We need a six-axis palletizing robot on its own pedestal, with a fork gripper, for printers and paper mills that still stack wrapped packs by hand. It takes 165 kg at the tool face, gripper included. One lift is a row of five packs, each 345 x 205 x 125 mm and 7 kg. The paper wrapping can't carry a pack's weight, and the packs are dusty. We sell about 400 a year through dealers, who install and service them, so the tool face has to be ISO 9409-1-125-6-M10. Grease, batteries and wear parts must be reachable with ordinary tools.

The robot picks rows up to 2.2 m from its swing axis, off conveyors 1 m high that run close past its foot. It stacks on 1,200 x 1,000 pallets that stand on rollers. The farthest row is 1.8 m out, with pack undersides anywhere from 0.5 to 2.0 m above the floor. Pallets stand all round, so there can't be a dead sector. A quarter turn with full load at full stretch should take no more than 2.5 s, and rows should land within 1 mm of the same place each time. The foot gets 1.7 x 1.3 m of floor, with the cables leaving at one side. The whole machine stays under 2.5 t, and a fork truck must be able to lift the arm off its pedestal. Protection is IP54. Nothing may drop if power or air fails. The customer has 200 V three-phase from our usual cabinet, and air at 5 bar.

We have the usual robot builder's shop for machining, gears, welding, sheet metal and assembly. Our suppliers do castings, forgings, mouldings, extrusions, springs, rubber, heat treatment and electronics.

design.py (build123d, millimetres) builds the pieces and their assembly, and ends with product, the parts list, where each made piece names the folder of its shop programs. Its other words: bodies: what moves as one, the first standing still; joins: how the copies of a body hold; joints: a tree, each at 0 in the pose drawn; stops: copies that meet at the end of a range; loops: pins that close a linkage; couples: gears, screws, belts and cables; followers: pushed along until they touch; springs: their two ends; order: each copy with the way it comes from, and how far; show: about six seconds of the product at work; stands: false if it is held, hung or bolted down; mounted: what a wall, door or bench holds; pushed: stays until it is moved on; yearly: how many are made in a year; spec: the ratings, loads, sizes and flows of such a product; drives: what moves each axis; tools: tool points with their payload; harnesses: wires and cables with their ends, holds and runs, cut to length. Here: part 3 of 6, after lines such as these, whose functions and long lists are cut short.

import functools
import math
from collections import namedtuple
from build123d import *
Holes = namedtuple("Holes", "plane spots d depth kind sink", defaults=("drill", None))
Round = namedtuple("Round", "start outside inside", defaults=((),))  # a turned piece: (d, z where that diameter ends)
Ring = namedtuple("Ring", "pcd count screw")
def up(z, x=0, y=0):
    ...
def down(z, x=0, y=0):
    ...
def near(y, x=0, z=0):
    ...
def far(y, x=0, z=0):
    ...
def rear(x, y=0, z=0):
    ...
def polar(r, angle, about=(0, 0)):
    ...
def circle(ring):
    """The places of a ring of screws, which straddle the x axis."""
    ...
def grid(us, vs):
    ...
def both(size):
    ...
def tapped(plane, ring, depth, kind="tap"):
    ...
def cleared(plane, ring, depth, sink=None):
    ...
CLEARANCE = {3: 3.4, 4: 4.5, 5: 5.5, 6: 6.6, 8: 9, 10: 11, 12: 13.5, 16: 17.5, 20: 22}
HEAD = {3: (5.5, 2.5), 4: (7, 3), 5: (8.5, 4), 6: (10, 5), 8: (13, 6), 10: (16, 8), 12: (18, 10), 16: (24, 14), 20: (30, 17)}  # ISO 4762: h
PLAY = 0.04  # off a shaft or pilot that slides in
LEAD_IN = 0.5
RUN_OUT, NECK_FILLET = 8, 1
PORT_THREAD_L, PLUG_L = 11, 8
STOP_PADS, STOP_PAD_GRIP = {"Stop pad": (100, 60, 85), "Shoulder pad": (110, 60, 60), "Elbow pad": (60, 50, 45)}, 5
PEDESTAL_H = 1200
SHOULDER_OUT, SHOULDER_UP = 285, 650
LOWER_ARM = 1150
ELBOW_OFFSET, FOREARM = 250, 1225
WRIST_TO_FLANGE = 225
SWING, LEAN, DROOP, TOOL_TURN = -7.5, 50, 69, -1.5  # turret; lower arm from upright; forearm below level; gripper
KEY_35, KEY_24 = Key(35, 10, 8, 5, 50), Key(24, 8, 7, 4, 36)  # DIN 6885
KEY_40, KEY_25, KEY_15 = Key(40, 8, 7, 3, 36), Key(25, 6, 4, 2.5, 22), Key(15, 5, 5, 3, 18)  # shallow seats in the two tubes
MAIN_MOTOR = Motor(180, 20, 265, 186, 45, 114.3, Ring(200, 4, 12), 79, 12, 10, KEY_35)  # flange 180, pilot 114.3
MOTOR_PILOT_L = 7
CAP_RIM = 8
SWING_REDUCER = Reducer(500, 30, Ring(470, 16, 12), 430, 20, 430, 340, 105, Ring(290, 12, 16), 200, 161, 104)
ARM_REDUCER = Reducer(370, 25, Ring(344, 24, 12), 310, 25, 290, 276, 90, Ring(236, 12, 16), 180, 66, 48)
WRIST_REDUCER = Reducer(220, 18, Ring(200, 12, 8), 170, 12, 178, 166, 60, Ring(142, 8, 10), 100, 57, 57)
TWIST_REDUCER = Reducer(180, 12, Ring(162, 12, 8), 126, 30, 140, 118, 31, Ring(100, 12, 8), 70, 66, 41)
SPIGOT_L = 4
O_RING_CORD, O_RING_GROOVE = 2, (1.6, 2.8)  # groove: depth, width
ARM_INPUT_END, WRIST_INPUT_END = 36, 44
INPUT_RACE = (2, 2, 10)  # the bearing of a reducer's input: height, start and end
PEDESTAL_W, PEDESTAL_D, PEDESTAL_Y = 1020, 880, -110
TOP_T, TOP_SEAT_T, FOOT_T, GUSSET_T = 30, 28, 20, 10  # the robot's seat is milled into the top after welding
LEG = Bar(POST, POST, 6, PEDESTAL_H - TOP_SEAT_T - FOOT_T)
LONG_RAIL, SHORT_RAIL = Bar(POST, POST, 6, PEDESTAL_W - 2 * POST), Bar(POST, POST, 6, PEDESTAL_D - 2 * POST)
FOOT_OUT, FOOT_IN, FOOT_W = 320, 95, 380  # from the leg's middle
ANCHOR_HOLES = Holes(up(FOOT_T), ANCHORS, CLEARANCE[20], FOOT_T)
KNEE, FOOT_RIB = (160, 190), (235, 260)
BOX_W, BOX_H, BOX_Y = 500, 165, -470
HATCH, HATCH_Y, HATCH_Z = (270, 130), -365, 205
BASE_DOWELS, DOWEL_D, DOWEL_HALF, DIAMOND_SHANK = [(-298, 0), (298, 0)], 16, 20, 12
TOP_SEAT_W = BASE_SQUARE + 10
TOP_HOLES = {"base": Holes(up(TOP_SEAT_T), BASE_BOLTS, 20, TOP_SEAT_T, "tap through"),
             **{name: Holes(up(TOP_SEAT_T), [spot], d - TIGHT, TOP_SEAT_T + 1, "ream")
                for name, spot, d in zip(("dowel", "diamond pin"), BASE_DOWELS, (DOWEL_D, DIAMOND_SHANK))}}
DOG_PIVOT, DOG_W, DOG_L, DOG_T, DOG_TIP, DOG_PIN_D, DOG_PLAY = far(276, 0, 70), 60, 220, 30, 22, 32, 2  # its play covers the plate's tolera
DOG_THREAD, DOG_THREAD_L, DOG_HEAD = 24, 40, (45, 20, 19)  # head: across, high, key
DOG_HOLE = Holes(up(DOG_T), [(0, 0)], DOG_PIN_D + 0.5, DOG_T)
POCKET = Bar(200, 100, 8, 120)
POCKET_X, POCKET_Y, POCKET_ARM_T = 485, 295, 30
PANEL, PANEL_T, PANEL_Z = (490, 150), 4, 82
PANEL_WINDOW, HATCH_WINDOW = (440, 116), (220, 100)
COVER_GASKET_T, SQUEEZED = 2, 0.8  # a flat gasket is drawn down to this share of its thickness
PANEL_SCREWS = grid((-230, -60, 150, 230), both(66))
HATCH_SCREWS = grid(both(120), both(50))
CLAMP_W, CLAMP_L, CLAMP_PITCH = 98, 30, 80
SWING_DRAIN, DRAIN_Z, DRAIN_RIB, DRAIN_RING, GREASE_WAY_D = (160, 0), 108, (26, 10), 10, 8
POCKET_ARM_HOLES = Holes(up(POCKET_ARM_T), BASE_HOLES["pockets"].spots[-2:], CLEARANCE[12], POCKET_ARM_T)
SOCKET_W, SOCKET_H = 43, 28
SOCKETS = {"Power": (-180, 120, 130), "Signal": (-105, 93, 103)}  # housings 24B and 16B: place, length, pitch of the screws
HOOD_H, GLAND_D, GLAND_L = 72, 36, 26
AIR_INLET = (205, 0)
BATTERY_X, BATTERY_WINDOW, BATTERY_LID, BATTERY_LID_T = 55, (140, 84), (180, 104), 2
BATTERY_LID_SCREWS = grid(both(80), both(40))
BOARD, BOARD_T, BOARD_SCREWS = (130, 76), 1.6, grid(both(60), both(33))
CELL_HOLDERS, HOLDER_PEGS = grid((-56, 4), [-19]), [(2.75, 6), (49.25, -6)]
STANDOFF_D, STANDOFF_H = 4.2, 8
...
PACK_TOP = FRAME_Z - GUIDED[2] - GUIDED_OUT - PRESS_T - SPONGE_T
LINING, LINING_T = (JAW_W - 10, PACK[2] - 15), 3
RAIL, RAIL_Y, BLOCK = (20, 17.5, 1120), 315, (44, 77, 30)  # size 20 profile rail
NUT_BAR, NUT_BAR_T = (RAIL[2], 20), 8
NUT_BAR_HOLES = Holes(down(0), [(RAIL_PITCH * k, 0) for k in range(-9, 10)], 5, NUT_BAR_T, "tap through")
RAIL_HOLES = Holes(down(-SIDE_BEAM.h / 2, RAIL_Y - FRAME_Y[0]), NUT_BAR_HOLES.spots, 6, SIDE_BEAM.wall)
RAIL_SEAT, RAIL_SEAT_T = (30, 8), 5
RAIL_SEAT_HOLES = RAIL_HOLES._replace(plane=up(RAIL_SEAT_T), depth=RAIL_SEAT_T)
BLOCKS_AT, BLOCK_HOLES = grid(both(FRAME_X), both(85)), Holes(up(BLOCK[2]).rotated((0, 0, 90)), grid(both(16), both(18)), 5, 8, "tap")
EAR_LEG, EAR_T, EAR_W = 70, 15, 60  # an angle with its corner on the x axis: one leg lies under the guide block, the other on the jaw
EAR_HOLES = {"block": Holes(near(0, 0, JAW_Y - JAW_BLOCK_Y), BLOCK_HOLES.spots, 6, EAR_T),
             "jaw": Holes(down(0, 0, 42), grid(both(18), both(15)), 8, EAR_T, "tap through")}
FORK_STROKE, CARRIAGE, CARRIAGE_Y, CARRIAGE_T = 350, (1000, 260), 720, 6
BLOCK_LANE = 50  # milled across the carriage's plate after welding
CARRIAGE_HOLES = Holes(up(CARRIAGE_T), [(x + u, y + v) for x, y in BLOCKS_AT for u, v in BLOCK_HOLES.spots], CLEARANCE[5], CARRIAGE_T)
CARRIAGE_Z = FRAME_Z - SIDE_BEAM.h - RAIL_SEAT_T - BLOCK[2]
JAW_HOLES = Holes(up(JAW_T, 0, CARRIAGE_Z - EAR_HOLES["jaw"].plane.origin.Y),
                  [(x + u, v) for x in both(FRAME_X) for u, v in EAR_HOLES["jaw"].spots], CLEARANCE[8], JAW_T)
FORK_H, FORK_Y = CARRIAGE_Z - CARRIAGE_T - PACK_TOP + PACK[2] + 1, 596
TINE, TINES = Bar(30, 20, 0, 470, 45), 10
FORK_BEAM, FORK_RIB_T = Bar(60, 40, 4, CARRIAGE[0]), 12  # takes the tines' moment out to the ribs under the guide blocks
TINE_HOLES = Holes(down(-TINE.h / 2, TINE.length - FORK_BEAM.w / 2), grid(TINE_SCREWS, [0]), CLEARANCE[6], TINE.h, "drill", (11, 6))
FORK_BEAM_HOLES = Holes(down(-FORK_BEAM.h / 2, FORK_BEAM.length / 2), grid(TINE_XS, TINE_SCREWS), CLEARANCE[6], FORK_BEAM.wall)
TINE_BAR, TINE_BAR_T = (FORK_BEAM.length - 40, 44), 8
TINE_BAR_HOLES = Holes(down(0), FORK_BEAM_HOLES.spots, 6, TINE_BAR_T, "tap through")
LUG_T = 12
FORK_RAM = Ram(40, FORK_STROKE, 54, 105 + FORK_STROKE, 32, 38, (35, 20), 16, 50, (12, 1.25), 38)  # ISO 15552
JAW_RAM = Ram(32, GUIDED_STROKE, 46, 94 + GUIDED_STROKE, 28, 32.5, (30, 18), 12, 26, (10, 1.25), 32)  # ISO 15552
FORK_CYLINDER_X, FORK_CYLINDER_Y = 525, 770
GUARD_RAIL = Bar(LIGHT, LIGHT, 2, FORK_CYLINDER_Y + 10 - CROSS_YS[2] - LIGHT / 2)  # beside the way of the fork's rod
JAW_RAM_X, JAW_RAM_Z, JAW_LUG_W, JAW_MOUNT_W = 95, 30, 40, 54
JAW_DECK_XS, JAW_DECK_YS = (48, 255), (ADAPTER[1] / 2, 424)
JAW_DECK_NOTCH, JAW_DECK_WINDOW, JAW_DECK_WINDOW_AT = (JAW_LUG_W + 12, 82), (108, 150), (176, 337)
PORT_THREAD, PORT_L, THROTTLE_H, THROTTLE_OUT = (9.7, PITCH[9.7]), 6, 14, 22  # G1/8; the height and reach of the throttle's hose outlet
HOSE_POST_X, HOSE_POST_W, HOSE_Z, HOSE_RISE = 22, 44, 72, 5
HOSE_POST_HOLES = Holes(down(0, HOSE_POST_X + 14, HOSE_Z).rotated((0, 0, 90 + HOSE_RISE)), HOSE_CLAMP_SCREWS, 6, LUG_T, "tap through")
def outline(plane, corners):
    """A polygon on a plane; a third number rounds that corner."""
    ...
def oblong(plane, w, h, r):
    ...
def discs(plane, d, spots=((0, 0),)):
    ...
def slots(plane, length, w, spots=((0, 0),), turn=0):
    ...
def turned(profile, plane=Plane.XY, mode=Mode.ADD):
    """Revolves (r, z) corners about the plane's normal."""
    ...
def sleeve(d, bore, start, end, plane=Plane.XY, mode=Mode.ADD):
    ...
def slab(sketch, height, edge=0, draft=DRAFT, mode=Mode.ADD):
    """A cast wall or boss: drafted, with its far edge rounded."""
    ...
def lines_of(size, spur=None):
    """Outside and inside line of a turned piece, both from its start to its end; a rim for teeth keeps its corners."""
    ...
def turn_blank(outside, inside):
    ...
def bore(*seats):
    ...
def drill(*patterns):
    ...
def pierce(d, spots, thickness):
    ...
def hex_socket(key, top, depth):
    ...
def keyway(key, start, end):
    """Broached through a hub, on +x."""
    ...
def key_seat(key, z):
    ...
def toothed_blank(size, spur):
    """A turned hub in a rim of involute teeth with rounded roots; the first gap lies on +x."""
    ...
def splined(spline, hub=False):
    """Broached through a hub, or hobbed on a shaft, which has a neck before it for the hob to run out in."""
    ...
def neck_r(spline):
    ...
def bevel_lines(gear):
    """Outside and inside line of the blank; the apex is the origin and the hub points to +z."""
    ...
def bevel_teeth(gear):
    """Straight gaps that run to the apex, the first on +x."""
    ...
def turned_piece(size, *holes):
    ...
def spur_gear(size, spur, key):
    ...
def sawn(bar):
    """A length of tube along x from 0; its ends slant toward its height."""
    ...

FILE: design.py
# ================================================================ pedestal and the base's fittings
def make_pedestal_top():
    with BuildPart() as top:
        extrude(oblong(up(0, 0, PEDESTAL_Y), PEDESTAL_W, PEDESTAL_D, 9), TOP_T)
        extrude(oblong(up(TOP_SEAT_T, 0, PEDESTAL_Y), TOP_SEAT_W, PEDESTAL_D + 20, 9), TOP_T, mode=Mode.SUBTRACT)
        drill(*TOP_HOLES.values())
    return top.part


def make_leg():
    return sawn(LEG)


def make_long_rail():
    return sawn(LONG_RAIL)


def make_short_rail():
    return sawn(SHORT_RAIL)


def make_foot():
    with BuildPart() as foot:
        extrude(oblong(up(0, (FOOT_OUT - FOOT_IN) / 2), FOOT_OUT + FOOT_IN, FOOT_W, 10), FOOT_T)
        drill(ANCHOR_HOLES)
    return foot.part


def gusset(along, high, thickness):
    with BuildPart() as plate:
        extrude(outline(Plane.XY, [(0, 0), (along, 0), (along, 12), (12, high), (0, high)]), thickness)
    return plate.part


def make_knee():
    return gusset(*KNEE, GUSSET_T)


def make_foot_rib():
    return gusset(*FOOT_RIB, GUSSET_T)


def make_anchor():
    with BuildPart() as anchor:
        sleeve(20, 0, -FOOT_T, 40)
        sleeve(37, 0, 0, 3)
        with BuildSketch(up(3)):
            RegularPolygon(15, 6, major_radius=False)
        extrude(amount=18)
    return anchor.part


def make_swing_dog():
    with BuildPart() as dog:
        extrude(outline(Plane.XY, [(-DOG_W / 2, -DOG_W / 2, 28), (DOG_W / 2, -DOG_W / 2, 28), (DOG_W / 2, DOG_L, 8), (-DOG_W / 2, DOG_L, 8)]), DOG_T)
        drill(DOG_HOLE)
    return dog.part


def make_dog_screw():
    """DIN 9841: it stands on its shoulder, at z = 0."""
    r, neck, (d, high, key) = DOG_PIN_D / 2, DOG_T + DOG_PLAY, DOG_HEAD
    with BuildPart() as screw:
        turned([(0, -DOG_THREAD_L), (DOG_THREAD / 2, -DOG_THREAD_L), (DOG_THREAD / 2, 0), (r, 0), (r, neck), (d / 2, neck),
                (d / 2, neck + high, 1), (0, neck + high)])
        hex_socket(key, neck + high, 12)
    return screw.part


def make_diamond_pin():
    """Relieved on two sides where it stands in the base, so that it only keeps the base from turning about the round dowel."""
    with BuildPart() as pin:
        turn_blank(*lines_of(Round(0, [(DIAMOND_SHANK, DOWEL_HALF), (DOWEL_D, 2 * DOWEL_HALF)])))
        for side in both(1):
            extrude(outline(up(DOWEL_HALF), [(2 * side, -8), (9 * side, -8), (9 * side, 8), (2 * side, 8), (7 * side, 0)]), 30, mode=Mode.SUBTRACT)
    return pin.part


def make_fork_pocket():
    return sawn(POCKET)


def make_pocket_arm():
    wall_x = POCKET_X - POCKET.w / 2
    with BuildPart() as arm:
        extrude(outline(Plane.XY, [(238, 204, 10), (345, 204, 20), (wall_x, POCKET_Y - 52), (wall_x, POCKET_Y + 52), (326, POCKET_Y + 30, 20),
                                   (326, 250, 12), (238, 250, 10)]), POCKET_ARM_T)
        drill(POCKET_ARM_HOLES)
    return arm.part


def make_connector_plate():
    with BuildPart() as plate:
        extrude(oblong(Plane.XY, *PANEL, 8), PANEL_T)
        pierce(CLEARANCE[6], PANEL_SCREWS, PANEL_T)
        pierce(16, [AIR_INLET], PANEL_T)
        for x, length, _ in SOCKETS.values():
            extrude(oblong(up(0, x), SOCKET_W - 8, length - 8, 3), PANEL_T, mode=Mode.SUBTRACT)
        extrude(oblong(up(0, BATTERY_X), *BATTERY_WINDOW, 4), PANEL_T, mode=Mode.SUBTRACT)
        drill(*PANEL_HOLES.values())
    return plate.part

def make_battery_lid():
    with BuildPart() as lid:
        extrude(oblong(Plane.XY, *BATTERY_LID, 6), BATTERY_LID_T)
        pierce(CLEARANCE[4], BATTERY_LID_SCREWS, BATTERY_LID_T)
        pierce(STANDOFF_D, BOARD_SCREWS, BATTERY_LID_T)
    return lid.part


def make_hatch_lid():
    with BuildPart() as lid:
        extrude(oblong(Plane.XY, *HATCH, 15), PANEL_T)
        pierce(CLEARANCE[6], HATCH_SCREWS, PANEL_T)
    return lid.part


def cover_gasket(outside, r, window, screws, screw):
    with BuildPart() as gasket:
        extrude(oblong(Plane.XY, *outside, r), COVER_GASKET_T)
        extrude(oblong(Plane.XY, *window, 4), COVER_GASKET_T, mode=Mode.SUBTRACT)
        pierce(CLEARANCE[screw], screws, COVER_GASKET_T)
    return gasket.part


def make_panel_gasket():
    return cover_gasket(PANEL, 8, PANEL_WINDOW, PANEL_SCREWS, 6)


def make_hatch_gasket():
    return cover_gasket(HATCH, 15, HATCH_WINDOW, HATCH_SCREWS, 6)


def make_battery_gasket():
    return cover_gasket(BATTERY_LID, 6, BATTERY_WINDOW, BATTERY_LID_SCREWS, 4)


def make_battery_board():
    with BuildPart() as board:
        Box(*BOARD, BOARD_T, align=(Align.CENTER, Align.CENTER, Align.MIN))
        pierce(3.2, BOARD_SCREWS, BOARD_T)
        pierce(2.6, [(x + u, y + v) for x, y in CELL_HOLDERS for u, v in HOLDER_PEGS], BOARD_T)
    return board.part


def make_standoff():
    with BuildPart() as standoff:
        sleeve(STANDOFF_D, 3, 0, STANDOFF_H)
    return standoff.part


def bulkhead_socket(kind):
    w, h, high = SOCKET_W, SOCKETS[kind][1], SOCKET_H
    with BuildPart() as socket:
        extrude(oblong(Plane.XY, w, h + 20, 5), 4)
        extrude(oblong(Plane.XY, w, h, 6), high)
        extrude(oblong(Plane.XY, w - 9, h - 9, 3), -10)
        extrude(oblong(up(high), w - 8, h - 8, 3), -12, mode=Mode.SUBTRACT)
        pierce(CLEARANCE[4], grid(both(16), both(SOCKETS[kind][2] / 2)), 4)
    return socket.part


def socket_hood(kind):
    """With its gland and locking levers."""
    w, h, high = SOCKET_W, SOCKETS[kind][1], SOCKET_H
    with BuildPart() as hood:
        slab(oblong(up(high), w, h, 6), HOOD_H, 4)
        extrude(oblong(up(high), w - 8.1, h - 8.1, 3), -11.9)
        for y in both(h / 2 - 16):
            extrude(oblong(rear(-w / 2 - 3, y, high + 11), 22, 18, 4), w + 6)
        with BuildSketch(up(high + HOOD_H - 4)):
            RegularPolygon(GLAND_D / 2, 6, major_radius=False, rotation=30)
        extrude(amount=12)
        turned([(0, 0), (GLAND_D / 2 - 1, 0), (GLAND_D / 2 - 1, GLAND_L, 4), (0, GLAND_L)], up(high + HOOD_H))
    return hood.part


def make_air_inlet():
    with BuildPart() as inlet:
        turned([(3, -22), (8, -22), (8, 0), (11, 0), (11, 7), (8, 7), (8, 22), (3, 22)])
    return inlet.part


def make_inlet_nut():
    return hex_nut(16, 22, 5)


# ================================================================ drive train
def make_centre_gear():
    """Takes the swing motor's drive round the cable sleeve, to the hollow reducer."""
    with BuildPart() as gear:
        toothed_blank(CENTRE_GEAR, CENTRE_TEETH)
        drill(CENTRE_GEAR_HOLES, GREASE_WAYS)
    return gear.part


def make_cable_sleeve():
    """Stands still on the first axis, and keeps the grease from the harness."""
    return turned_piece(CABLE_SLEEVE, SLEEVE_HOLES)


def make_swing_pinion():
    return spur_gear(SWING_PINION, SWING_TEETH, KEY_35)


def make_short_pinion():
    return spur_gear(SHORT_PINION, SHORT_TEETH, KEY_24)


def make_long_pinion():
    return spur_gear(LONG_PINION, LONG_TEETH, KEY_24)


def make_roll_wheel():
    return spur_gear(ROLL_WHEEL, ROLL_TEETH, KEY_40)


def make_bend_wheel():
    return spur_gear(BEND_WHEEL, BEND_TEETH, KEY_25)


def make_twist_wheel():
    return spur_gear(TWIST_WHEEL, TWIST_TEETH, KEY_15)


def make_transfer_gear():
    """Two of them take the twist drive past the bend axis."""
    with BuildPart() as gear:
        toothed_blank(TRANSFER_GEAR, TRANSFER_TEETH)
        splined(CROSS_SPLINE._replace(end=TRANSFER_GEAR.outside[-1][1]), hub=True)
    return gear.part


def shaft_line(size):
    r = size.key.shaft / 2
    end = size.spline.end - NECK_FILLET if size.spline else size.end
    return [(r - 0.4, size.start), (r, size.start + 1), (r, size.seat), (r - PLAY / 2, size.seat), (r - PLAY / 2, end - 1), (r - 0.4, end)]


def nose_line(size):
    return [(neck_r(size.spline), size.spline.end), (neck_r(size.spline) - NOSE_TAPER, size.end)] if size.spline else []


def long_shaft(size):
    with BuildPart() as shaft:
        turned([(size.bore / 2, size.start), *shaft_line(size), *nose_line(size), (size.bore / 2, size.end)])
        for z in size.keys_at:
            key_seat(size.key, z)
        if size.spline:
            splined(size.spline)
    return shaft.part


def make_roll_shaft():
    return long_shaft(ROLL_SHAFT)


def make_bend_shaft():
    return long_shaft(BEND_SHAFT)


def make_twist_shaft():
    return long_shaft(TWIST_SHAFT)


def hollow_bevel(size, spline):
    with BuildPart() as gear:
        turn_blank(*bevel_lines(size))
        bevel_teeth(size)
        splined(spline._replace(start=0, end=size.hub[-1][1]), hub=True)
    return gear.part


def make_twist_pinion():
    """Turns the twist drive into the bend axis. Its shank runs in two bearings inside the bend pinion."""
    return hollow_bevel(TWIST_PINION, TWIST_SPLINE)


def make_mitre_gear():
    """Turns the twist drive out of the lower cross shaft, into the reducer."""
    return hollow_bevel(MITRE, TWIST_SPLINE)


def make_bend_pinion():
    """Hollow, for the twist pinion; a lock nut holds it in two bearings."""
    return hollow_bevel(BEND_PINION, BEND_SPLINE)


def make_lock_nut():
    with BuildPart() as nut:
        sleeve(LOCK_NUT.d, LOCK_NUT.bore, 0, LOCK_NUT.w)
        drill(cleared(up(LOCK_NUT.w), LOCK_NUT_PINS, 6))
    return nut.part


def make_bend_bevel():
    with BuildPart() as gear:
        turn_blank(*bevel_lines(BEND_BEVEL))
        bevel_teeth(BEND_BEVEL)
        key_seat(KEY_40, BEND_BEVEL_KEY)
        drill(BEND_BEVEL_END)
    return gear.part


def make_pinion_sleeve():
    return turned_piece(PINION_SLEEVE, PINION_SLEEVE_HOLES)


def make_pinion_spacer():
    return turned_piece(PINION_SPACER)


def make_nut_spacer():
    return turned_piece(NUT_SPACER)


def make_cross_sleeve():
    """Holds a cross shaft's bearings; the upper one is also the bend axis' second journal."""
    with BuildPart() as piece:
        turn_blank(*lines_of(CROSS_SLEEVE))
        o_ring_groove(*CROSS_SEAL)
        drill(CROSS_SLEEVE_HOLES)
    return piece.part


def make_cross_spacer():
    return turned_piece(CROSS_SPACER)


def make_cross_shaft():
    """In one piece with its mitre gear."""
    with BuildPart() as shaft:
        turn_blank(*bevel_lines(CROSS_SHAFT))
        bevel_teeth(CROSS_SHAFT)
        splined(CROSS_SPLINE)
        drill(CROSS_SHAFT_END)
    return shaft.part


def make_end_washer():
    return turned_piece(END_WASHER)


def make_tool_flange():
    return turned_piece(TOOL_FLANGE, *FLANGE_HOLES.values())


# ================================================================ balancer's inside, pins and stops
def make_piston():
    return turned_piece(PISTON, *PISTON_HOLES.values())


def make_pull_rod():
    d, drill_r = ROD_THREAD[0], (ROD_THREAD[0] - ROD_THREAD[1]) / 2
    with BuildPart() as rod:
        sleeve(ROD.w, ROD.w - 2 * ROD.wall, 0, ROD.length)
        turned([(0, 0), (d / 2, 0), (d / 2, ROD_THREAD_L), (drill_r, ROD_THREAD_L), (drill_r, ROD_DRILL_L - 0.6 * drill_r), (0, ROD_DRILL_L)],
               mode=Mode.SUBTRACT)
        drill(ROD_PIN_HOLE)
    return rod.part


def make_rod_eye():
    r = ROD.w / 2
    with BuildPart() as eye:
        extrude(outline(Plane.XY, EYE_OUTLINE), EYE_W)
        turned([(r - EYE_BEVEL, 0), (r, -EYE_BEVEL), (r, -EYE_STUB), (EYE_W, -EYE_STUB), (EYE_W, 0)], EYE_END, Mode.SUBTRACT)
        bore(EYE_SEAT)
    return eye.part


def make_guide_rod():
    return turned_piece(GUIDE_ROD, GUIDE_ROD_HOLES)


def make_guide_bush():
    return turned_piece(GUIDE_BUSH)


def make_rod_bush():
    return turned_piece(ROD_BUSH)


def fitted_length(size):
    return CAN_FRONT - PISTON_Z - size.seat


def coil_spring(size):
    with BuildPart() as spring:
        sleeve(size.d, size.d - 2 * size.wire, 0, fitted_length(size))
    return spring.part


def make_outer_spring():
    return coil_spring(SPRINGS["Outer"])


def make_inner_spring():
    return coil_spring(SPRINGS["Inner"])


def make_core_spring():
    return coil_spring(SPRINGS["Core"])


def make_trunnion_pin():
    return turned_piece(TRUNNION_PIN, PIN_HOLES)


def make_crank_pin():
    return turned_piece(CRANK_PIN, PIN_HOLES)


def stop_pad(length, wide, high):
    with BuildPart() as pad:
        slab(oblong(Plane.XY, length, wide, 5), high, 3, 0)
        drill(Holes(up(high), [(0, 0)], CLEARANCE[8], high, "drill", (14, high - STOP_PAD_GRIP)))
    return pad.part


def make_screw_plug():
    with BuildPart() as plug:
        sleeve(10, 0, -PLUG_L, 0)
        hex_socket(5, 0, 4)
    return plug.part


def make_grease_nipple():
    with BuildPart() as nipple:
        turned([(0, -8), (5, -8), (5, 3), (2.4, 6), (2.4, 10), (3.3, 11.5, 1), (2, 14), (0, 14)])
        with BuildSketch(up(1)):
            RegularPolygon(5.5, 6, major_radius=False)
        extrude(amount=4)
    return nipple.part


# ================================================================ motors, reducers, bearings and fasteners
def o_ring_groove(pilot_d, z):
    sleeve(pilot_d + 1, pilot_d - 2 * O_RING_GROOVE[0], z - O_RING_GROOVE[1] / 2, z + O_RING_GROOVE[1] / 2, mode=Mode.SUBTRACT)


def pilot_seal(pilot_d):
    """The inside diameter of a pilot's O-ring."""
    return pilot_d - 2 * O_RING_GROOVE[0]


def face_seal(reducer):
    """Inside diameter and height of the O-ring in a carrier's face; on the first axis it lies under the cable sleeve."""
    return (reducer.bore + 6, reducer.out_z + SPIGOT_L) if reducer is SWING_REDUCER else (reducer.spigot_d + 10, reducer.out_z)


def power_socket(motor):
    """The mouth of the motor's power socket: straight on the large motors, angled toward the flange on the small ones."""
    return rear(motor.square / 2 + 22, 0, 50 - motor.length) if motor is MAIN_MOTOR else up(52 - motor.length, motor.square / 2 + 17)


def encoder_socket(motor):
    return rear(0.3 * motor.cap_d + 12, 0, -motor.length - 26)


def stator(motor):
    """Frame, winding and brake. The flange's face is z = 0 and the shaft points to +z."""
    half, socket = motor.square / 2, power_socket(motor)
    with BuildPart() as frame:
        extrude(oblong(Plane.XY, motor.square, motor.square, motor.square / 9), -motor.flange_t)
        for start, end, inset in ((0, 0.22, 1.5), (0.22, 0.68, 0.5), (0.68, 1, 1.5)):  # front shield, laminations, brake
            with BuildSketch(up(-start * motor.length)):
                RegularPolygon(half - inset, 8, major_radius=False, rotation=22.5)
            extrude(amount=(start - end) * motor.length)
        extrude(discs(up(-motor.flange_t), 22, circle(motor.ring)), -motor.length, mode=Mode.SUBTRACT)  # flutes for the driver
        sleeve(motor.pilot_d - PLAY, 0, 0, MOTOR_PILOT_L)
        o_ring_groove(motor.pilot_d, MOTOR_PILOT_L / 2)
        extrude(oblong(socket, *((48, 48) if motor is MAIN_MOTOR else (38, 28)), 5), -34)
        sleeve(motor.key.shaft + 8.1, 0, -motor.length, MOTOR_PILOT_L, mode=Mode.SUBTRACT)
        sleeve(half + 1, 0, -0.68 * motor.length, -0.2 * motor.length, mode=Mode.SUBTRACT)
        drill(cleared(up(0), motor.ring, motor.flange_t), cap_holes(motor))
    return frame.part


def cap_holes(motor):
    return tapped(down(-motor.length), Ring(motor.cap_d - 20, 4, 4), 10)


def shaft_end(motor):
    return Holes(up(motor.shaft_l), [(0, 0)], motor.end_screw, 26, "tap")


def rotor(motor):
    r, drum = motor.key.shaft / 2, motor.square / 4
    back, fore = 0.1 - 0.68 * motor.length, -0.1 - 0.2 * motor.length
    with BuildPart() as shaft:
        turned([(0, 2 - motor.length), (r + 4, 2 - motor.length), (r + 4, back), (drum, back), (drum, fore), (r + 4, fore), (r + 4, motor.shoulder),
                (r - PLAY / 2, motor.shoulder),
                (r - PLAY / 2, motor.shaft_l - 1), (r - 1, motor.shaft_l), (0, motor.shaft_l)])
        key_seat(motor.key, (motor.shoulder + motor.shaft_l) / 2)
        drill(shaft_end(motor))
    return shaft.part


def encoder(motor):
    r, socket = motor.cap_d / 2, encoder_socket(motor)
    with BuildPart() as cap:
        turned([(0, 0), (r, 0), (r, CAP_RIM, 2), (r - 15, CAP_RIM), (r - 18, CAP_RIM + 6, 3), (0.6 * r, CAP_RIM + 8, 3), (0.56 * r, motor.cap_h, 7),
                (0, motor.cap_h)], down(-motor.length))
        for angle in range(30, 360, 60):  # ribs from the dome to the rim
            rib = Plane((0, 0, -motor.length), (*polar(1, angle), 0), (*polar(1, angle + 90), 0))
            extrude(outline(rib, [(0.5 * r, CAP_RIM - 1), (r - 4, CAP_RIM - 1), (r - 4, CAP_RIM + 3), (0.5 * r, motor.cap_h - 8)]), 2, both=True)
        extrude(oblong(socket, 24, 22, 5), -22)
        extrude(discs(down(-motor.length), CLEARANCE[4], cap_holes(motor).spots), CAP_RIM, mode=Mode.SUBTRACT)
    return cap.part


def main_bearing(reducer):
    """Diameter, start and end of the row of rollers that holds the carrier in the case."""
    return (reducer.out_d + min(reducer.body_d, reducer.pilot_d)) / 2, 0, reducer.out_z - 12


def output_holes(reducer):
    return tapped(up(reducer.out_z), reducer.out, 2.25 * reducer.out.screw)


def grease_way(reducer, spot):
    """The passage through a carrier, from the discs to the output's face."""
    return Holes(up(reducer.out_z + SPIGOT_L), [spot], GREASE_WAY_D, reducer.out_z + SPIGOT_L + reducer.pilot_l)


def reducer_case(reducer):
    """Pin ring, main bearing and lip seal. It seats on z = 0, and its output looks to +z."""
    pilot_r, inner = (reducer.pilot_d - PLAY) / 2, reducer.out_d / 2 + 0.05
    race, start, end = main_bearing(reducer)
    with BuildPart() as case:
        turned([(inner, -reducer.pilot_l), (pilot_r - 1, -reducer.pilot_l), (pilot_r, 1 - reducer.pilot_l), (pilot_r, 0), (reducer.flange_d / 2, 0),
                (reducer.flange_d / 2, reducer.flange_t, 1),
                (reducer.body_d / 2, reducer.flange_t), (reducer.body_d / 2, reducer.out_z - 3, 1), (inner, reducer.out_z - 3)])
        sleeve(race + 0.1, 0, start - 0.05, end + 0.05, mode=Mode.SUBTRACT)
        o_ring_groove(reducer.pilot_d, -6)
        drill(cleared(down(0), reducer.case, reducer.flange_t))
    return case.part


def reducer_carrier(reducer, room_end, *holes):
    """Carrier, cranks and discs."""
    spigot_r, top = (reducer.spigot_d - PLAY) / 2, reducer.out_z + SPIGOT_L
    race, start, end = main_bearing(reducer)
    with BuildPart() as carrier:
        turned([(0, -reducer.pilot_l), (reducer.out_d / 2, -reducer.pilot_l), (reducer.out_d / 2, reducer.out_z), (spigot_r, reducer.out_z),
                (spigot_r, top - LEAD_IN), (spigot_r - LEAD_IN, top), (0, top)])
        sleeve(race, 0, start, end)
        sleeve(reducer.bore, 0, -reducer.pilot_l, top, mode=Mode.SUBTRACT)
        sleeve(reducer.room_d, 0, -reducer.pilot_l, room_end, mode=Mode.SUBTRACT)
        inside, z = face_seal(reducer)
        sleeve(inside + 2 * O_RING_GROOVE[1], inside, z - O_RING_GROOVE[0], z, mode=Mode.SUBTRACT)
        if reducer is not ARM_REDUCER:
            sleeve((reducer.bore if room_end <= 0 else reducer.room_d) + 2 * INPUT_RACE[0], 0, INPUT_RACE[1] - 0.03, INPUT_RACE[2] + 0.03,
                   mode=Mode.SUBTRACT)
        drill(output_holes(reducer), *holes)
    return carrier.part


def input_race(bore_d, seat=0):
    sleeve(bore_d + 2 * INPUT_RACE[0] - 0.1, bore_d - 2, *INPUT_RACE[1:], up(seat))


def make_swing_reducer_input():
    with BuildPart() as hub:
        turned([(53, TURRET_Z - 276), (60 - PLAY / 2, TURRET_Z - 276), (60 - PLAY / 2, TURRET_Z - CENTRE_GEAR.start),
                (SWING_REDUCER.room_d / 2 - 0.05, TURRET_Z - CENTRE_GEAR.start), (SWING_REDUCER.room_d / 2 - 0.05, 19.9), (53, 19.9)])
        input_race(SWING_REDUCER.room_d)
        drill(INPUT_HUB_HOLES)
    return hub.part


def make_arm_reducer_input():
    """Sold loose with the reducer; it goes in and out on the motor's shaft."""
    start, r = MAIN_MOTOR.shoulder - SEAT_TO_MOTOR, ARM_REDUCER.bore / 2 - 0.05
    with BuildPart() as gear:
        turned([(KEY_35.shaft / 2 + LEAD_IN, start), (29, start), (29, -0.1), (r, -0.1), (r, ARM_INPUT_END), (5.5, ARM_INPUT_END), (5.5, -5),
                (KEY_35.shaft / 2, -5), (KEY_35.shaft / 2, start + LEAD_IN)])
        keyway(KEY_35, start, -5)
    return gear.part


def make_wrist_reducer_input():
    with BuildPart() as crank:
        sleeve(WRIST_REDUCER.bore - 0.1, KEY_40.shaft, -WRIST_REDUCER.pilot_l, WRIST_INPUT_END)
        input_race(WRIST_REDUCER.bore)
        keyway(KEY_40, -WRIST_REDUCER.pilot_l, WRIST_INPUT_END)
    return crank.part


def make_twist_reducer_input():
    """z runs from the apex of its mitre gear."""
    with BuildPart() as crank:
        sleeve(KEY_15.shaft - PLAY, 0, MITRE_FACE + 0.5, 50)
        splined(TWIST_SPLINE._replace(start=MITRE_FACE, end=MITRE_SEAT))
        sleeve(TWIST_REDUCER.bore - 0.1, 0, MITRE_SEAT, 92)
        input_race(TWIST_REDUCER.bore, -TWIST_SEAT_Z - TRANSFER)
        drill(TWIST_INPUT_END)
    return crank.part


def raceway(size, play=0, inset=0):
    land, floor = (size.bore / 2 + share * (size.d - size.bore) / 2 + play for share in (0.32, 0.22))
    return [(land, inset), (land, 0.3 * size.w), (floor, 0.4 * size.w), (floor, 0.6 * size.w), (land, 0.7 * size.w), (land, size.w - inset)]


def inner_ring(size):
    with BuildPart() as ring:
        turned([(size.bore / 2, size.w), (size.bore / 2, 0), *raceway(size)])
    return ring.part


def outer_ring(size):
    """With its balls and cage. The bearing is open, and the room's grease goes through it"""
    land = size.bore / 2 + 0.7 * (size.d - size.bore) / 2
    with BuildPart() as ring:
        turned([(land, 0.3), (land, 0), (size.d / 2, 0, 0.3), (size.d / 2, size.w, 0.3), (land, size.w), (land, size.w - 0.3),
                *raceway(size, 0.03, 0.3)[::-1]])
    return ring.part


def make_spherical_inner():
    with BuildPart() as ring:
        Sphere(SPHERICAL_BALL_D / 2)
        sleeve(SPHERICAL.d, SPHERICAL.bore, *both(SPHERICAL.w / 2), mode=Mode.INTERSECT)
    return ring.part


def make_spherical_outer():
    """With its lining and its two seals"""
    with BuildPart() as ring:
        sleeve(SPHERICAL.d, 0, *both(SPHERICAL_OUTER_W / 2))
        Sphere((SPHERICAL_BALL_D + PLAY) / 2, mode=Mode.SUBTRACT)
    return ring.part


def plain_ring(bore_d, d, w):
    with BuildPart() as ring:
        sleeve(d, bore_d, 0, w)
    return ring.part


def make_wave_spring():
    """At its fitted height; its crests are drawn 0.1 into shim and bearing."""
    rise = (WAVE_SPRING.w + 0.2 - WAVE_STRIP) / 2
    rims = [Edge.make_spline([Vector(*polar(d / 2, a), rise * (1 - math.cos(math.radians(WAVES * a))) - 0.1) for a in range(0, 360, 9)], periodic=True)
            for d in WAVE_SPRING[:2]]
    with BuildPart() as spring:
        extrude(Face.make_surface_from_curves(*rims), WAVE_STRIP, (0, 0, 1))
    return spring.part


def make_end_cap():
    d, t = END_CAP
    with BuildPart() as cap:
        turned([(0, 0), (d / 2 + 0.1, 0), (d / 2 + 0.1, t), (d / 2 - 2, t), (d / 2 - 2, 1.5), (0, 1.5)])
    return cap.part


def lip_seal(size):
    """Its lip looks to -z, and is drawn 0.2 into the shaft."""
    r, lip = size.d / 2, size.bore / 2 - 0.2
    with BuildPart() as seal:
        turned([(r, 0), (r, size.w), (lip + 2, size.w), (lip, 2.5), (lip, 1), (lip + 2.5, 1), (lip + 4, size.w - 2), (r - 2, size.w - 2), (r - 2, 0)])
    return seal.part


def make_eye_seal():
    """Its case is sold 0.1 over the bore. Its lip looks to +z, away from the needles, and is drawn 0.2 into the pin."""
    r, lip, w = (EYE_SEAL.d + 0.1) / 2, EYE_SEAL.bore / 2 - 0.2, EYE_SEAL.w
    with BuildPart() as seal:
        turned([(r, 0), (r, w), (r - 1, w), (r - 1, 1.5), (lip + 1, w - 0.5), (lip, w - 0.5), (lip, w - 1.5), (lip + 1.5, 0)])
    return seal.part


def o_ring(inside):
    with BuildPart() as ring:
        Torus((inside + O_RING_CORD) / 2, O_RING_CORD / 2)
    return ring.part


def parallel_key(key):
    with BuildPart() as bar:
        extrude(slots(Plane.XY, key.length - 0.1, key.w - 0.02), key.h)
    return bar.part


def hex_nut(d, flats, high):
    with BuildPart() as nut:
        with BuildSketch():
            RegularPolygon(flats / 2, 6, major_radius=False)
            Circle(d / 2, mode=Mode.SUBTRACT)
        extrude(amount=high)
    return nut.part


def cap_screw(d, length):
    head, key = HEAD[d]
    with BuildPart() as screw:
        turned([(0, -length), (d / 2 - 0.4, -length), (d / 2, 0.4 - length), (d / 2, 0), (head / 2, 0), (head / 2, 0.9 * d), (head / 2 - 0.09 * d, d),
                (0, d)])
        hex_socket(key, d, 0.55 * d)
    return screw.part


def dowel(d, length):
    with BuildPart() as pin:
        sleeve(d, 0, 0, length)
        chamfer(pin.edges().filter_by(GeomType.CIRCLE), 0.1 * d)
    return pin.part


# ================================================================ what leads the cables
def cable_clamp(bore_d, w, h, pitch, sink):
    with BuildPart() as clamp:
        extrude(oblong(Plane.XY, w, CLAMP_L, 6), h)
        turned([(0, -CLAMP_L / 2), (bore_d / 2 + 2, -CLAMP_L / 2), (bore_d / 2, 4 - CLAMP_L / 2), (bore_d / 2, CLAMP_L / 2 - 4),
                (bore_d / 2 + 2, CLAMP_L / 2), (0, CLAMP_L / 2)], far(0, 0, h / 2), Mode.SUBTRACT)
        drill(Holes(up(h), grid(both(pitch / 2), [0]), CLEARANCE[6], h, "drill", (11, sink)))
    return clamp.part


def make_cable_cover():
    half, edge, t = COVER_W / 2, COVER_W / 2 + COVER_FLANGE, COVER_T
    side = [(edge, 0), (edge, t), (half, t, t), (half, COVER_H, 2 * t)], [(half - t, COVER_H - t, t), (half - t, 0, 2 * t)]
    other = [[(-c[0], *c[1:]) for c in line[::-1]] for line in side]
    with BuildPart() as cover:
        extrude(outline(Plane.XZ, side[0] + other[0] + other[1] + side[1]), COVER_L / 2, both=True)
        pierce(CLEARANCE[6] + 0.4, COVER_SCREWS, t)
    return cover.part


def angle_bracket(out, holes):
    t = BRACKET_T
    with BuildPart() as bracket:
        extrude(outline(Plane.YZ, [(-BRACKET_HEEL, 0), (BRACKET_WEB + t, 0, 2 * t), (BRACKET_WEB + t, out), (BRACKET_WEB, out), (BRACKET_WEB, t, t),
                                   (-BRACKET_HEEL, t)]), BRACKET_W / 2, both=True)
        pierce(CLEARANCE[8], BRACKET_SCREWS, t)
        drill(holes)
    return bracket.part


def make_clamp_bracket():
    """Carries the elbow's clamp out past the lower arm."""
    return angle_bracket(BRACKET_OUT, BRACKET_HOLES)


def make_hose_bracket():
    """Holds the tool hose on the bend's axis."""
    return angle_bracket(HOSE_BRACKET_OUT, HOSE_BRACKET_HOLES)


def make_outrigger_foot():
    with BuildPart() as foot:
        extrude(oblong(up(0, sum(RIG_PADS) / 2), *RIG_FOOT, 8), RIG_FOOT_T)
        extrude(oblong(Plane(RIG_CLAMP_HOLES.plane.location * Pos(-30, 0)), *RIG_TAB, 8), -RIG_FOOT_T)
        pierce(CLEARANCE[8], FOREARM_HOLES["outrigger"].spots, RIG_FOOT_T)
        drill(RIG_CLAMP_HOLES)
    return foot.part


def make_outrigger_strut():
    return sawn(RIG_STRUT)

def make_outrigger_stay():
    return sawn(RIG_STAY)


def make_outrigger_boom():
    return sawn(RIG_BOOM)


def make_outrigger_eye():
    """Shuts the boom's end. It looks along the forearm, so that the hose leaves it alike for either way of the roll."""
    with BuildPart() as eye:
        extrude(outline(Plane.XY, [(-13, 13, 4), (-13, RIG_EYE_AT[1]), (13, RIG_EYE_AT[1]), (13, 13, 4)]), RIG_FOOT_T)
        extrude(discs(Plane.XY, RIG_EYE_D, [RIG_EYE_AT]), RIG_FOOT_T)
        pierce(RIG_EYE_BORE, [RIG_EYE_AT], RIG_FOOT_T)
    return eye.part


def make_hose_grommet():
    """Both mouths flare, and the hose slides through it as the wrist turns."""
    r, throat, seat, back, fore = GROMMET_D / 2, GROMMET_BORE / 2, RIG_EYE_BORE / 2, -GROMMET_LIP, RIG_FOOT_T + GROMMET_LIP
    with BuildPart() as grommet:
        turned([(throat, back, 10), (r, back, 1.5), (r, 0), (seat, 0), (seat, RIG_FOOT_T), (r, RIG_FOOT_T), (r, fore, 1.5), (throat, fore, 10)])
    return grommet.part


# ================================================================ gripper
def make_adapter_plate():
    with BuildPart() as plate:
        extrude(oblong(Plane.XY, *ADAPTER, 8), ADAPTER_T)
        extrude(slots(Plane.XY, *ADAPTER_SLOT, ADAPTER_SLOTS), ADAPTER_T, mode=Mode.SUBTRACT)
        sleeve(ADAPTER_SEAT_D, 0, ADAPTER_SEAT_T, ADAPTER_T, mode=Mode.SUBTRACT)
        drill(*ADAPTER_HOLES.values())
    return plate.part


def make_centring_boss():
    return turned_piece(CENTRING_BOSS)


def make_side_beam():
    with BuildPart() as beam:
        add(sawn(SIDE_BEAM))
        drill(RAIL_HOLES)
    return beam.part


def make_cross_tube():
    with BuildPart() as tube:
        add(sawn(CROSS_TUBE))
        drill(TIE_HOLE, CROSS_TIE_HOLE, SENSOR_HOLES)
    return tube.part


def make_wing_rail():
    """Slopes from the wing up to the rung on the side beam."""
    return sawn(WING_RAIL)


def make_guard_rail():
    return sawn(GUARD_RAIL)


def make_hanger():
    return sawn(HANGER)


def make_wing_plate():
    (fore, back), inner, outer = WING_YS, SLOT_PLATE_AT[0] + SLOT_PLATE[0] / 2, WING_X + LIGHT / 2 + 3
    foot = FRAME_X - LIGHT / 2 - 6
    with BuildPart() as wing:
        extrude(outline(Plane.XY, [(inner, fore), (outer, fore, 8), (outer, back, 8), (WING_INSIDE, back, 8), (WING_INSIDE, WING_STEP_Y, 8),
                                   (foot, HANGER_Y + LIGHT, 8), (foot, HANGER_Y - LIGHT, 8), (inner, HANGER_Y - 2 * LIGHT, 8)]), PLATE_T)
        for middle, size in WING_WINDOWS:
            extrude(oblong(up(0, *middle), *size, 6), PLATE_T, mode=Mode.SUBTRACT)
    return wing.part


def make_wing_rung():
    return sawn(WING_RUNG)


def make_king_post():
    return sawn(KING_POST)


def make_end_post():
    return sawn(END_POST)


def make_mid_post():
    return sawn(MID_POST)


def make_short_chord():
    return sawn(CHORDS[0])


def make_long_chord():
    return sawn(CHORDS[1])


def make_brace():
    return sawn(BRACE)


def make_post_stay():
    edge, post, top = ADAPTER[0] / 2, FRAME_X - LIGHT / 2, KING_POST.length - 6
    with BuildPart() as stay:
        extrude(outline(Plane.XY, [(edge - POST_STAY_FOOT, ADAPTER_T), (edge, ADAPTER_T), (post, top - LIGHT), (post, top)]), POST_STAY_T)
    return stay.part


def make_slot_rib():
    """Grips the front cross tube, and carries a slot plate below and the valve box above."""
    tube, back, toe = CROSS_YS[0] - TUBE / 2, CROSS_YS[0] + TUBE / 2 - 6, SLOT_PLATE_AT[1] - SLOT_PLATE[1] / 2 + 4
    under = FRAME_Z - TUBE
    with BuildPart() as rib:
        extrude(outline(Plane.XY, [(toe, LOW_Z), (back, LOW_Z), (back, under), (tube, under), (tube, SLOT_RIB_TOP, 3),
                                   (SLOT_RIB_FRONT, SLOT_RIB_TOP, 3), (SLOT_RIB_FRONT, SLOT_RIB_TOP - 22, 8), (toe, under, 20)]), SLOT_RIB_T)
        drill(SLOT_RIB_HOLES)
    return rib.part


def make_jaw_deck():
    (inner, outer), (root, end), (wide, deep) = JAW_DECK_XS, JAW_DECK_YS, JAW_DECK_NOTCH
    left, right = (JAW_RAM_X + x for x in both(wide / 2))
    with BuildPart() as deck:
        extrude(outline(Plane.XY, [(inner, root), (left, root), (left, root + deep, 6), (right, root + deep, 6), (right, root), (outer, root, 6),
                                   (outer, end, 6), (inner, end, 6)]), PLATE_T)
        extrude(oblong(up(0, *JAW_DECK_WINDOW_AT), *JAW_DECK_WINDOW, 6), PLATE_T, mode=Mode.SUBTRACT)
    return deck.part


def make_side_deck():
    with BuildPart() as deck:
        extrude(oblong(Plane.XY, *SIDE_DECK, 6), PLATE_T)
        extrude(slots(Plane.XY, 170, 40, grid(both(50), [0]), 90), PLATE_T, mode=Mode.SUBTRACT)
        pierce(CLEARANCE[8], PRESS_SCREWS, PLATE_T)
    return deck.part


def make_slot_plate():
    with BuildPart() as plate:
        extrude(oblong(Plane.XY, *SLOT_PLATE, 6), PLATE_T)
        extrude(slots(Plane.XY, *SLOT), PLATE_T, mode=Mode.SUBTRACT)
    return plate.part


def make_hose_post():
    """Holds the tool hose's clamp above the cylinders."""
    left, right = (HOSE_POST_X + x for x in both(HOSE_POST_W / 2))
    head = [(*tuple(HOSE_POST_HOLES.plane.from_local_coords(spot))[:2], 5) for spot in ((-34, 17), (34, 17), (34, -17))]
    with BuildPart() as post:
        extrude(outline(Plane.XY, [(left, FRAME_Z), (right, FRAME_Z), *head]), LUG_T)
        drill(HOSE_POST_HOLES)
    return post.part


def make_jaw():
    bottom, hip, shoulder = PACK_TOP - PACK[2] + 5, LOW_Z - PLATE_T - 10, CARRIAGE_Z - 2
    waist, neck = FRAME_X + EAR_W / 2, JAW_BEAM.length / 2 + 8
    with BuildPart() as jaw:
        half = [(JAW_W / 2, bottom, 10), (JAW_W / 2, PACK_TOP, 10), (waist, hip, 10), (waist, shoulder, 10), (neck, shoulder, 10), (neck, JAW_TOP, 10)]
        extrude(outline(Plane.XY, half + [(-x, y, r) for x, y, r in half[::-1]]), JAW_T)
        extrude(slots(Plane.XY, *JAW_WINDOW, [(0, JAW_WINDOW_Z)]), JAW_T, mode=Mode.SUBTRACT)
        drill(JAW_HOLES)
    return jaw.part


def make_jaw_beam():
    return sawn(JAW_BEAM)


def make_jaw_lining():
    with BuildPart() as lining:
        extrude(oblong(Plane.XY, *LINING, 8), LINING_T)
    return lining.part


def make_jaw_ear():
    """Hangs the jaw from a guide block, which takes the squeeze's moment off the cylinders."""
    with BuildPart() as ear:
        extrude(outline(Plane.YZ, [(0, 0), (EAR_LEG, 0), (EAR_LEG, EAR_T), (EAR_T, EAR_T), (EAR_T, EAR_LEG), (0, EAR_LEG)]), EAR_W / 2, both=True)
        drill(*EAR_HOLES.values())
    return ear.part


def make_rail_seat():
    (w, h), edge = RAIL_SEAT, RAIL[0] / 2
    with BuildPart() as seat:
        extrude(outline(Plane.YZ, [(-w / 2, 0), (w / 2, 0), (w / 2, h), (edge, h), (edge, RAIL_SEAT_T), (-w / 2, RAIL_SEAT_T)]), RAIL[2] / 2, both=True)
        drill(RAIL_SEAT_HOLES)
    return seat.part


def make_nut_bar():
    """Lies in the side beam, and gives the rail's screws a steel thread."""
    with BuildPart() as bar:
        extrude(oblong(Plane.XY, *NUT_BAR, 4), NUT_BAR_T)
        drill(NUT_BAR_HOLES)
    return bar.part


def press_plate(thickness, hole_d):
    with BuildPart() as plate:
        extrude(oblong(Plane.XY, *PRESS_PAD, 20), thickness)
        extrude(slots(Plane.XY, 180, 90, grid(both(200), [0])), thickness, mode=Mode.SUBTRACT)
        pierce(TOOL_RING.pcd + 25, [(0, 0)], thickness)  # for the key of the tool flange's screws
        pierce(hole_d, [(x + v, u) for x in both(SIDE_DECK_X) for u, v in GUIDED_PLATE.spots], thickness)
    return plate.part


def make_top_clamp():
    return press_plate(PRESS_T, CLEARANCE[8])


def make_clamp_sponge():
    return press_plate(SPONGE_T, 20)


def make_carriage():
    x, y = CARRIAGE[0] / 2, CARRIAGE[1] / 2
    with BuildPart() as plate:
        extrude(outline(Plane.XY, [(-x, -y, 8), (x, -y, 8), (x, -70, 8), (FORK_CYLINDER_X + 32, -55, 8), (FORK_CYLINDER_X + 32, 25, 8), (x, 40, 8),
                                   (x, y, 8), (-x, y, 8)]), PLATE_T)
        for lane in both(FRAME_X):
            extrude(oblong(up(CARRIAGE_T, lane), BLOCK_LANE, 2 * y + 20, 5), PLATE_T, mode=Mode.SUBTRACT)
        drill(CARRIAGE_HOLES)
    return plate.part


def make_fork_back():
    with BuildPart() as plate:
        Box(CARRIAGE[0], FORK_H, CARRIAGE_T, align=(Align.CENTER, Align.MAX, Align.MIN))
        extrude(slots(Plane.XY, 240, 100, grid((-340, 0, 340), [-FORK_H / 2])), CARRIAGE_T, mode=Mode.SUBTRACT)
    return plate.part


def make_fork_rib():
    deep, wide = FORK_H - FORK_BEAM.h, CARRIAGE[1] - 20
    with BuildPart() as rib:
        extrude(outline(Plane.XY, [(0, 0), (wide, 0), (wide, 12), (FORK_BEAM.w - 6, deep), (0, deep)]), FORK_RIB_T)
    return rib.part


def make_fork_beam():
    with BuildPart() as beam:
        add(sawn(FORK_BEAM))
        drill(FORK_BEAM_HOLES)
    return beam.part


def make_tine():
    with BuildPart() as tine:
        add(sawn(TINE))
        drill(TINE_HOLES)
    return tine.part


def make_tine_bar():
    """Lies in the fork beam, gives the tines' screws a steel thread, and carries their pull to the beam's sides."""
    with BuildPart() as bar:
        extrude(oblong(Plane.XY, *TINE_BAR, 4), TINE_BAR_T)
        drill(TINE_BAR_HOLES)
    return bar.part


def rod_lug(ram, wide, root, high):
    """Its slot is open at the top, so that it goes onto the rod from below."""
    slot = CLEARANCE[ram.thread[0]]
    with BuildPart() as lug:
        extrude(outline(Plane.XY, [(-wide / 2, root), (wide / 2, root), (wide / 2, high, 0.3 * wide), (-wide / 2, high, 0.3 * wide)]), LUG_T)
        extrude(slots(Plane.XY, 60 + slot, slot, [(0, 29)], 90), LUG_T, mode=Mode.SUBTRACT)
    return lug.part


def make_fork_lug():
    return rod_lug(FORK_RAM, 50, CARRIAGE_Z - CARRIAGE_T + PLATE_T - BEAM_Z, 22)


def make_jaw_lug():
    return rod_lug(JAW_RAM, JAW_LUG_W, JAW_TOP - JAW_RAM_Z, 18)


def ram_holes(ram):
    return Holes(up(0), grid(both(ram.pitch / 2), both(ram.pitch / 2)), 6, 16, "tap")


def mount_holes(ram):
    return Holes(up(LUG_T), ram_holes(ram).spots, CLEARANCE[6], LUG_T)


def ram_mount(ram, wide, root):
    with BuildPart() as mount:
        extrude(outline(Plane.XY, [(root, -wide / 2), (wide / 2, -wide / 2, 5), (wide / 2, wide / 2, 5), (root, wide / 2)]), LUG_T)
        pierce(ram.spigot[0] + 0.6, [(0, 0)], LUG_T)
        drill(mount_holes(ram))
    return mount.part


def make_cylinder_mount():
    return ram_mount(FORK_RAM, 60, FRAME_X + TUBE / 2 - FORK_CYLINDER_X)


def make_jaw_mount():
    return ram_mount(JAW_RAM, JAW_MOUNT_W, FRAME_Z + PLATE_T - JAW_RAM_Z)


def tee(face, length, play=0, mode=Mode.ADD):
    """A cylinder's T-slot, or the switch that fills it."""
    extrude(oblong(face, SWITCH_NECK[0] + play, length, 1), -SWITCH_NECK[1], mode=mode)
    extrude(oblong(face.offset(-SWITCH[0]), SWITCH[0] + play, length, 1), SWITCH[0] - SWITCH_NECK[1], mode=mode)


def make_switch():
    """Its set screw bears on the slot's floor and lifts it against the lips; its lead leaves the boss."""
    with BuildPart() as switch:
        tee(Plane.XY, SWITCH[1])
        extrude(oblong(Plane.XY, SWITCH_NECK[0], SWITCH_BOSS, 0.5), SWITCH_BOSS)
        drill(SWITCH_SCREW)
    return switch.part


def make_switch_screw():
    with BuildPart() as screw:
        sleeve(SWITCH_SCREW.d, 0, -SWITCH_SCREW.depth, 0)
        chamfer(screw.edges().sort_by(Axis.Z)[0], 0.24)
        hex_socket(0.9, 0, 1.5)
    return screw.part


def make_guided_cylinder():
    w, t, length = GUIDED
    with BuildPart() as body:
        extrude(oblong(Plane.XY, w, t, 3), -length)
        extrude(discs(Plane.XY, 16.06, GUIDED_RODS), 14 - length, mode=Mode.SUBTRACT)
        for face in (near(-t / 2, SWITCH_GROOVE_X, -length / 2), far(t / 2, SWITCH_GROOVE_X, -length / 2)):
            tee(face, length + 2, PLAY, Mode.SUBTRACT)
        drill(GUIDED_BACK)
    return body.part


def make_guided_slide():
    with BuildPart() as slide:
        extrude(oblong(up(GUIDED_OUT), GUIDED[0] - 2, GUIDED[1] - 4, 3), -GUIDED_PLATE_T)
        extrude(discs(up(GUIDED_OUT - GUIDED_PLATE_T), 16, GUIDED_RODS), 4 - GUIDED[2])
        drill(GUIDED_PLATE)
    return slide.part


def switch_slot(ram, z):
    return far(ram.side / 2 - 2, SWITCH_GROOVE_X, z)


def ram_barrel(ram, *ports):
    """A drawn barrel between two square covers; the rod leaves at z = 0."""
    gland, floor = -ram.cover - 8, -ram.cover - 32 - ram.stroke
    rod, bore_r = ram.rod / 2 + 0.03, ram.bore / 2 + 0.03
    with BuildPart() as barrel:
        extrude(oblong(Plane.XY, ram.side - 4, ram.side - 4, 0.3 * ram.bore), -ram.length)
        tee(switch_slot(ram, -ram.length / 2), ram.length, PLAY, Mode.SUBTRACT)
        for z in (0, ram.cover - ram.length):
            extrude(oblong(up(z), ram.side, ram.side, 5), -ram.cover)
        sleeve(ram.spigot[0], 2 * rod, 0, ram.spigot[1])
        sleeve(ram.spigot[0], 0, -ram.length, 4 - ram.length, mode=Mode.SUBTRACT)
        turned([(0, 0), (rod, 0), (rod, gland), (bore_r, gland), (bore_r, floor), (0, floor)], mode=Mode.SUBTRACT)
        drill(ram_holes(ram), *ports)
    return barrel.part


def ram_piston(ram):
    """Drawn in."""
    back, tip, r = -ram.cover - 32 - ram.stroke, ram.rod_out + ram.thread_l, ram.thread[0] / 2
    with BuildPart() as piston:
        turned([(0, tip), (r, tip), (r, ram.rod_out), (ram.rod / 2, ram.rod_out), (ram.rod / 2, back + 24), (ram.bore / 2, back + 24),
                (ram.bore / 2, back), (0, back)])
    return piston.part


def throttle(thread_d, thread_l, flats):
    """A banjo on a hollow screw, whose needle sets the speed of the stroke; the hose plugs in along x."""
    banjo_r = flats / 2 + 0.5
    with BuildPart() as valve:
        with BuildSketch():
            RegularPolygon(flats / 2, 6, major_radius=False)
        extrude(amount=5)
        sleeve(thread_d, 5, -thread_l, 0)
        turned([(0, 5), (banjo_r, 5), (banjo_r, 22, 1.5), (3, 22), (3, 26), (5, 26), (5, 31, 1), (0, 31)])
        turned([(0, 0), (5.5, 0), (5.5, THROTTLE_OUT - 3), (6.2, THROTTLE_OUT - 2), (6.2, THROTTLE_OUT), (3, THROTTLE_OUT), (3, 8), (0, 8)],
               rear(0, 0, THROTTLE_H))
    return valve.part


def make_throttle():
    return throttle(PORT_THREAD[0], PORT_L, 13)


def make_fork_throttle():
    """Meters the air that leaves the cylinder, and is locked at the speed that the cushions can stop"""
    return throttle(AIR_THREAD[0], AIR_THREAD_L, 17)


def rail_section(play=0):
    half = [(RAIL[0] / 2 + play, 0), (RAIL[0] / 2 + play, 5), (7 + play, 8), (7 + play, 10), (RAIL[0] / 2 + play, 13),
            (RAIL[0] / 2 + play, RAIL[1] + play)]
    return outline(Plane.YZ, half + [(-y, z) for y, z in half[::-1]])


def make_guide_rail():
    with BuildPart() as rail:
        extrude(rail_section(), RAIL[2] / 2, both=True)
        drill(Holes(up(RAIL[1]), RAIL_HOLES.spots, 6, RAIL[1], "drill", (9.5, 8.5)))
    return rail.part


def make_guide_block():
    with BuildPart() as block:
        extrude(oblong(up(BLOCK[2]), BLOCK[1], BLOCK[0], 2), 4.6 - BLOCK[2])
        extrude(rail_section(0.03), BLOCK[1], both=True, mode=Mode.SUBTRACT)
        drill(BLOCK_HOLES)
    return block.part


def make_tie_mount():
    """The screw lies beside the bridge, under which the tie passes."""
    with BuildPart() as mount:
        extrude(oblong(up(0, 0, TIE_BRIDGE / 2), 14, TIE_BRIDGE + 16, 3), 2)
        extrude(oblong(up(0, 0, TIE_BRIDGE), 8, 14, 1), TIE_MOUNT_H)
        extrude(oblong(rear(-5, TIE_BRIDGE, 3.5), 8, 3, 0.5), 10, mode=Mode.SUBTRACT)
        pierce(CLEARANCE[4], [(0, 0)], 2)
    return mount.part


def make_valve_box():
    w, d, h = VALVE_BOX
    with BuildPart() as box:
        extrude(oblong(near(d / 2 + 12, 0, h / 2 + 22), w, h, 12), d - 19)
        extrude(oblong(near(31 - d / 2, 0, h / 2 + 22), w - 3, h - 3, 11), 1)
        slab(oblong(near(30 - d / 2, 0, h / 2 + 22), w, h, 12), 18, 5)
        for x in both(SLOT_RIB_X):
            extrude(oblong(up(0, x, 12), 28, 112, 4), VALVE_FOOT_T)
            extrude(oblong(up(0, x, 12), 28, 70, 4), 24)
            pierce(CLEARANCE[6], [(x, y) for _, y in VALVE_BOX_SCREWS], VALVE_FOOT_T)
        slab(discs(VALVE_BACK, 28, REGULATOR_AT[:1]), 26, 3)
        slab(discs(VALVE_BACK, 40, REGULATOR_AT[1:]), 14, 2)
        sleeve(AIR_THREAD[0], 0, -AIR_THREAD_L - 3, 0, VALVE_INLET, Mode.SUBTRACT)
    return box.part


def make_check_valve():
    with BuildPart() as valve:
        add(hex_nut(8, 17, 12))
        sleeve(AIR_THREAD[0], 8, -AIR_THREAD_L, 0)
        sleeve(15, 8, 12, CHECK_VALVE_L)
    return valve.part


def make_pack_sensor():
    """Looks down between top clamp and jaw."""
    with BuildPart() as sensor:
        extrude(oblong(Plane.XY, *PACK_SENSOR[:2], 2), PACK_SENSOR[2])
        extrude(slots(up(PACK_SENSOR[2]), 15, 8), 1)
        pierce(CLEARANCE[3], SENSOR_HOLES.spots, PACK_SENSOR[2])
    return sensor.part


def make_pack():
    with BuildPart() as pack:
        Box(*PACK, align=(Align.CENTER, Align.CENTER, Align.MAX))
        fillet(pack.edges(), 10)
    return pack.part


# ================================================================ where the links stand
BASE = Pos(0, 0, PEDESTAL_H)
TURRET = BASE * Rot(0, 0, SWING)
ARM = TURRET * Pos(-SHOULDER_OUT, 0, SHOULDER_UP) * Rot(0, -LEAN, 0)
ELBOW = ARM * Pos(0, 0, LOWER_ARM) * Rot(0, LEAN - DROOP, 0)
FORE = ELBOW * Pos(0, 0, ELBOW_OFFSET)
WRIST = FORE * Pos(-FOREARM, 0, 0)
BEND = WRIST * Rot(0, DROOP, 0)
TOOL = BEND * Pos(0, 0, -WRIST_TO_FLANGE) * Rot(0, 0, TOOL_TURN - SWING)
BALANCER = TURRET * Pos(TRUNNION_AT[0], BALANCER_Y, TRUNNION_AT[1]) * Rot(0,
    math.degrees(math.atan2(CRANK_AT[0] - TRUNNION_AT[0], CRANK_AT[1] - TRUNNION_AT[1])), 0)
OVER = Rot(180, 0, 0)
SHAFTS = FORE * rear(GEAR_ROOM_X).location * OVER
CONNECTORS = BASE * near(BOX_Y - SQUEEZED * COVER_GASKET_T, 0, PANEL_Z).location

PLACES, BODIES, JOINS, SCREWS = {}, {"base": []}, [], {}


def point(frame, *xyz):
    return [round(v, 4) for v in (frame * Pos(*xyz)).position]


def way(frame, x=0, y=0, z=0):
    return [round(v, 7) for v in ((frame * Pos(x, y, z)).position - frame.position).normalized()]


def along(z):
    return Pos(0, 0, z)


def spun(angle):
    return Rot(0, 0, angle)


def put(piece, body, spots, coming, travel, *joined):
    """Places copies of a piece on a body, and gives their step of the order. joined: (piece or copy, kind); a piece means its latest copy."""
    copies = []
    for spot in spots if isinstance(spots, list) else [spots]:
        mates = [(latest(other) if other in PLACES else other, kind) for other, kind in joined]
        PLACES.setdefault(piece, []).append(spot)
        copies.append(latest(piece))
        JOINS.extend([copies[-1], other, kind] for other, kind in mates)
    BODIES.setdefault(body, []).extend(copies)
    return {"put": copies, "from": coming, "travel": travel}


def latest(piece):
    return f"{piece}-{len(PLACES[piece])}"


def place_of(copy):
    piece, number = copy.rsplit("-", 1)
    return PLACES[piece][int(number) - 1]


def fit(piece, body, spot, travel, *joined):
    """One copy that comes along its own z: from above, or with a negative travel from below."""
    return put(piece, body, spot, way(spot, z=math.copysign(1, travel)), abs(travel), *joined)


def together(*steps):
    return {**steps[0], "put": [copy for step in steps for copy in step["put"]]}


def aside(name, steps, coming, travel):
    return [{"group": name, "steps": [{"put": steps[0]["put"]}] + steps[1:]}, {"put": ["@" + name], "from": coming, "travel": travel}]


def screwed(body, frame, holes, length, grip, past=3):
    """Cap screws 12.9, with thread locker, into tapped holes, through grip of other pieces."""
    name = f"Screw M{holes.d}x{length}"
    SCREWS[name] = holes.d, length
    face = frame * holes.plane.location
    return put(name, body, [face * Pos(u, v, grip) for u, v in holes.spots], way(face, z=1), length + past)
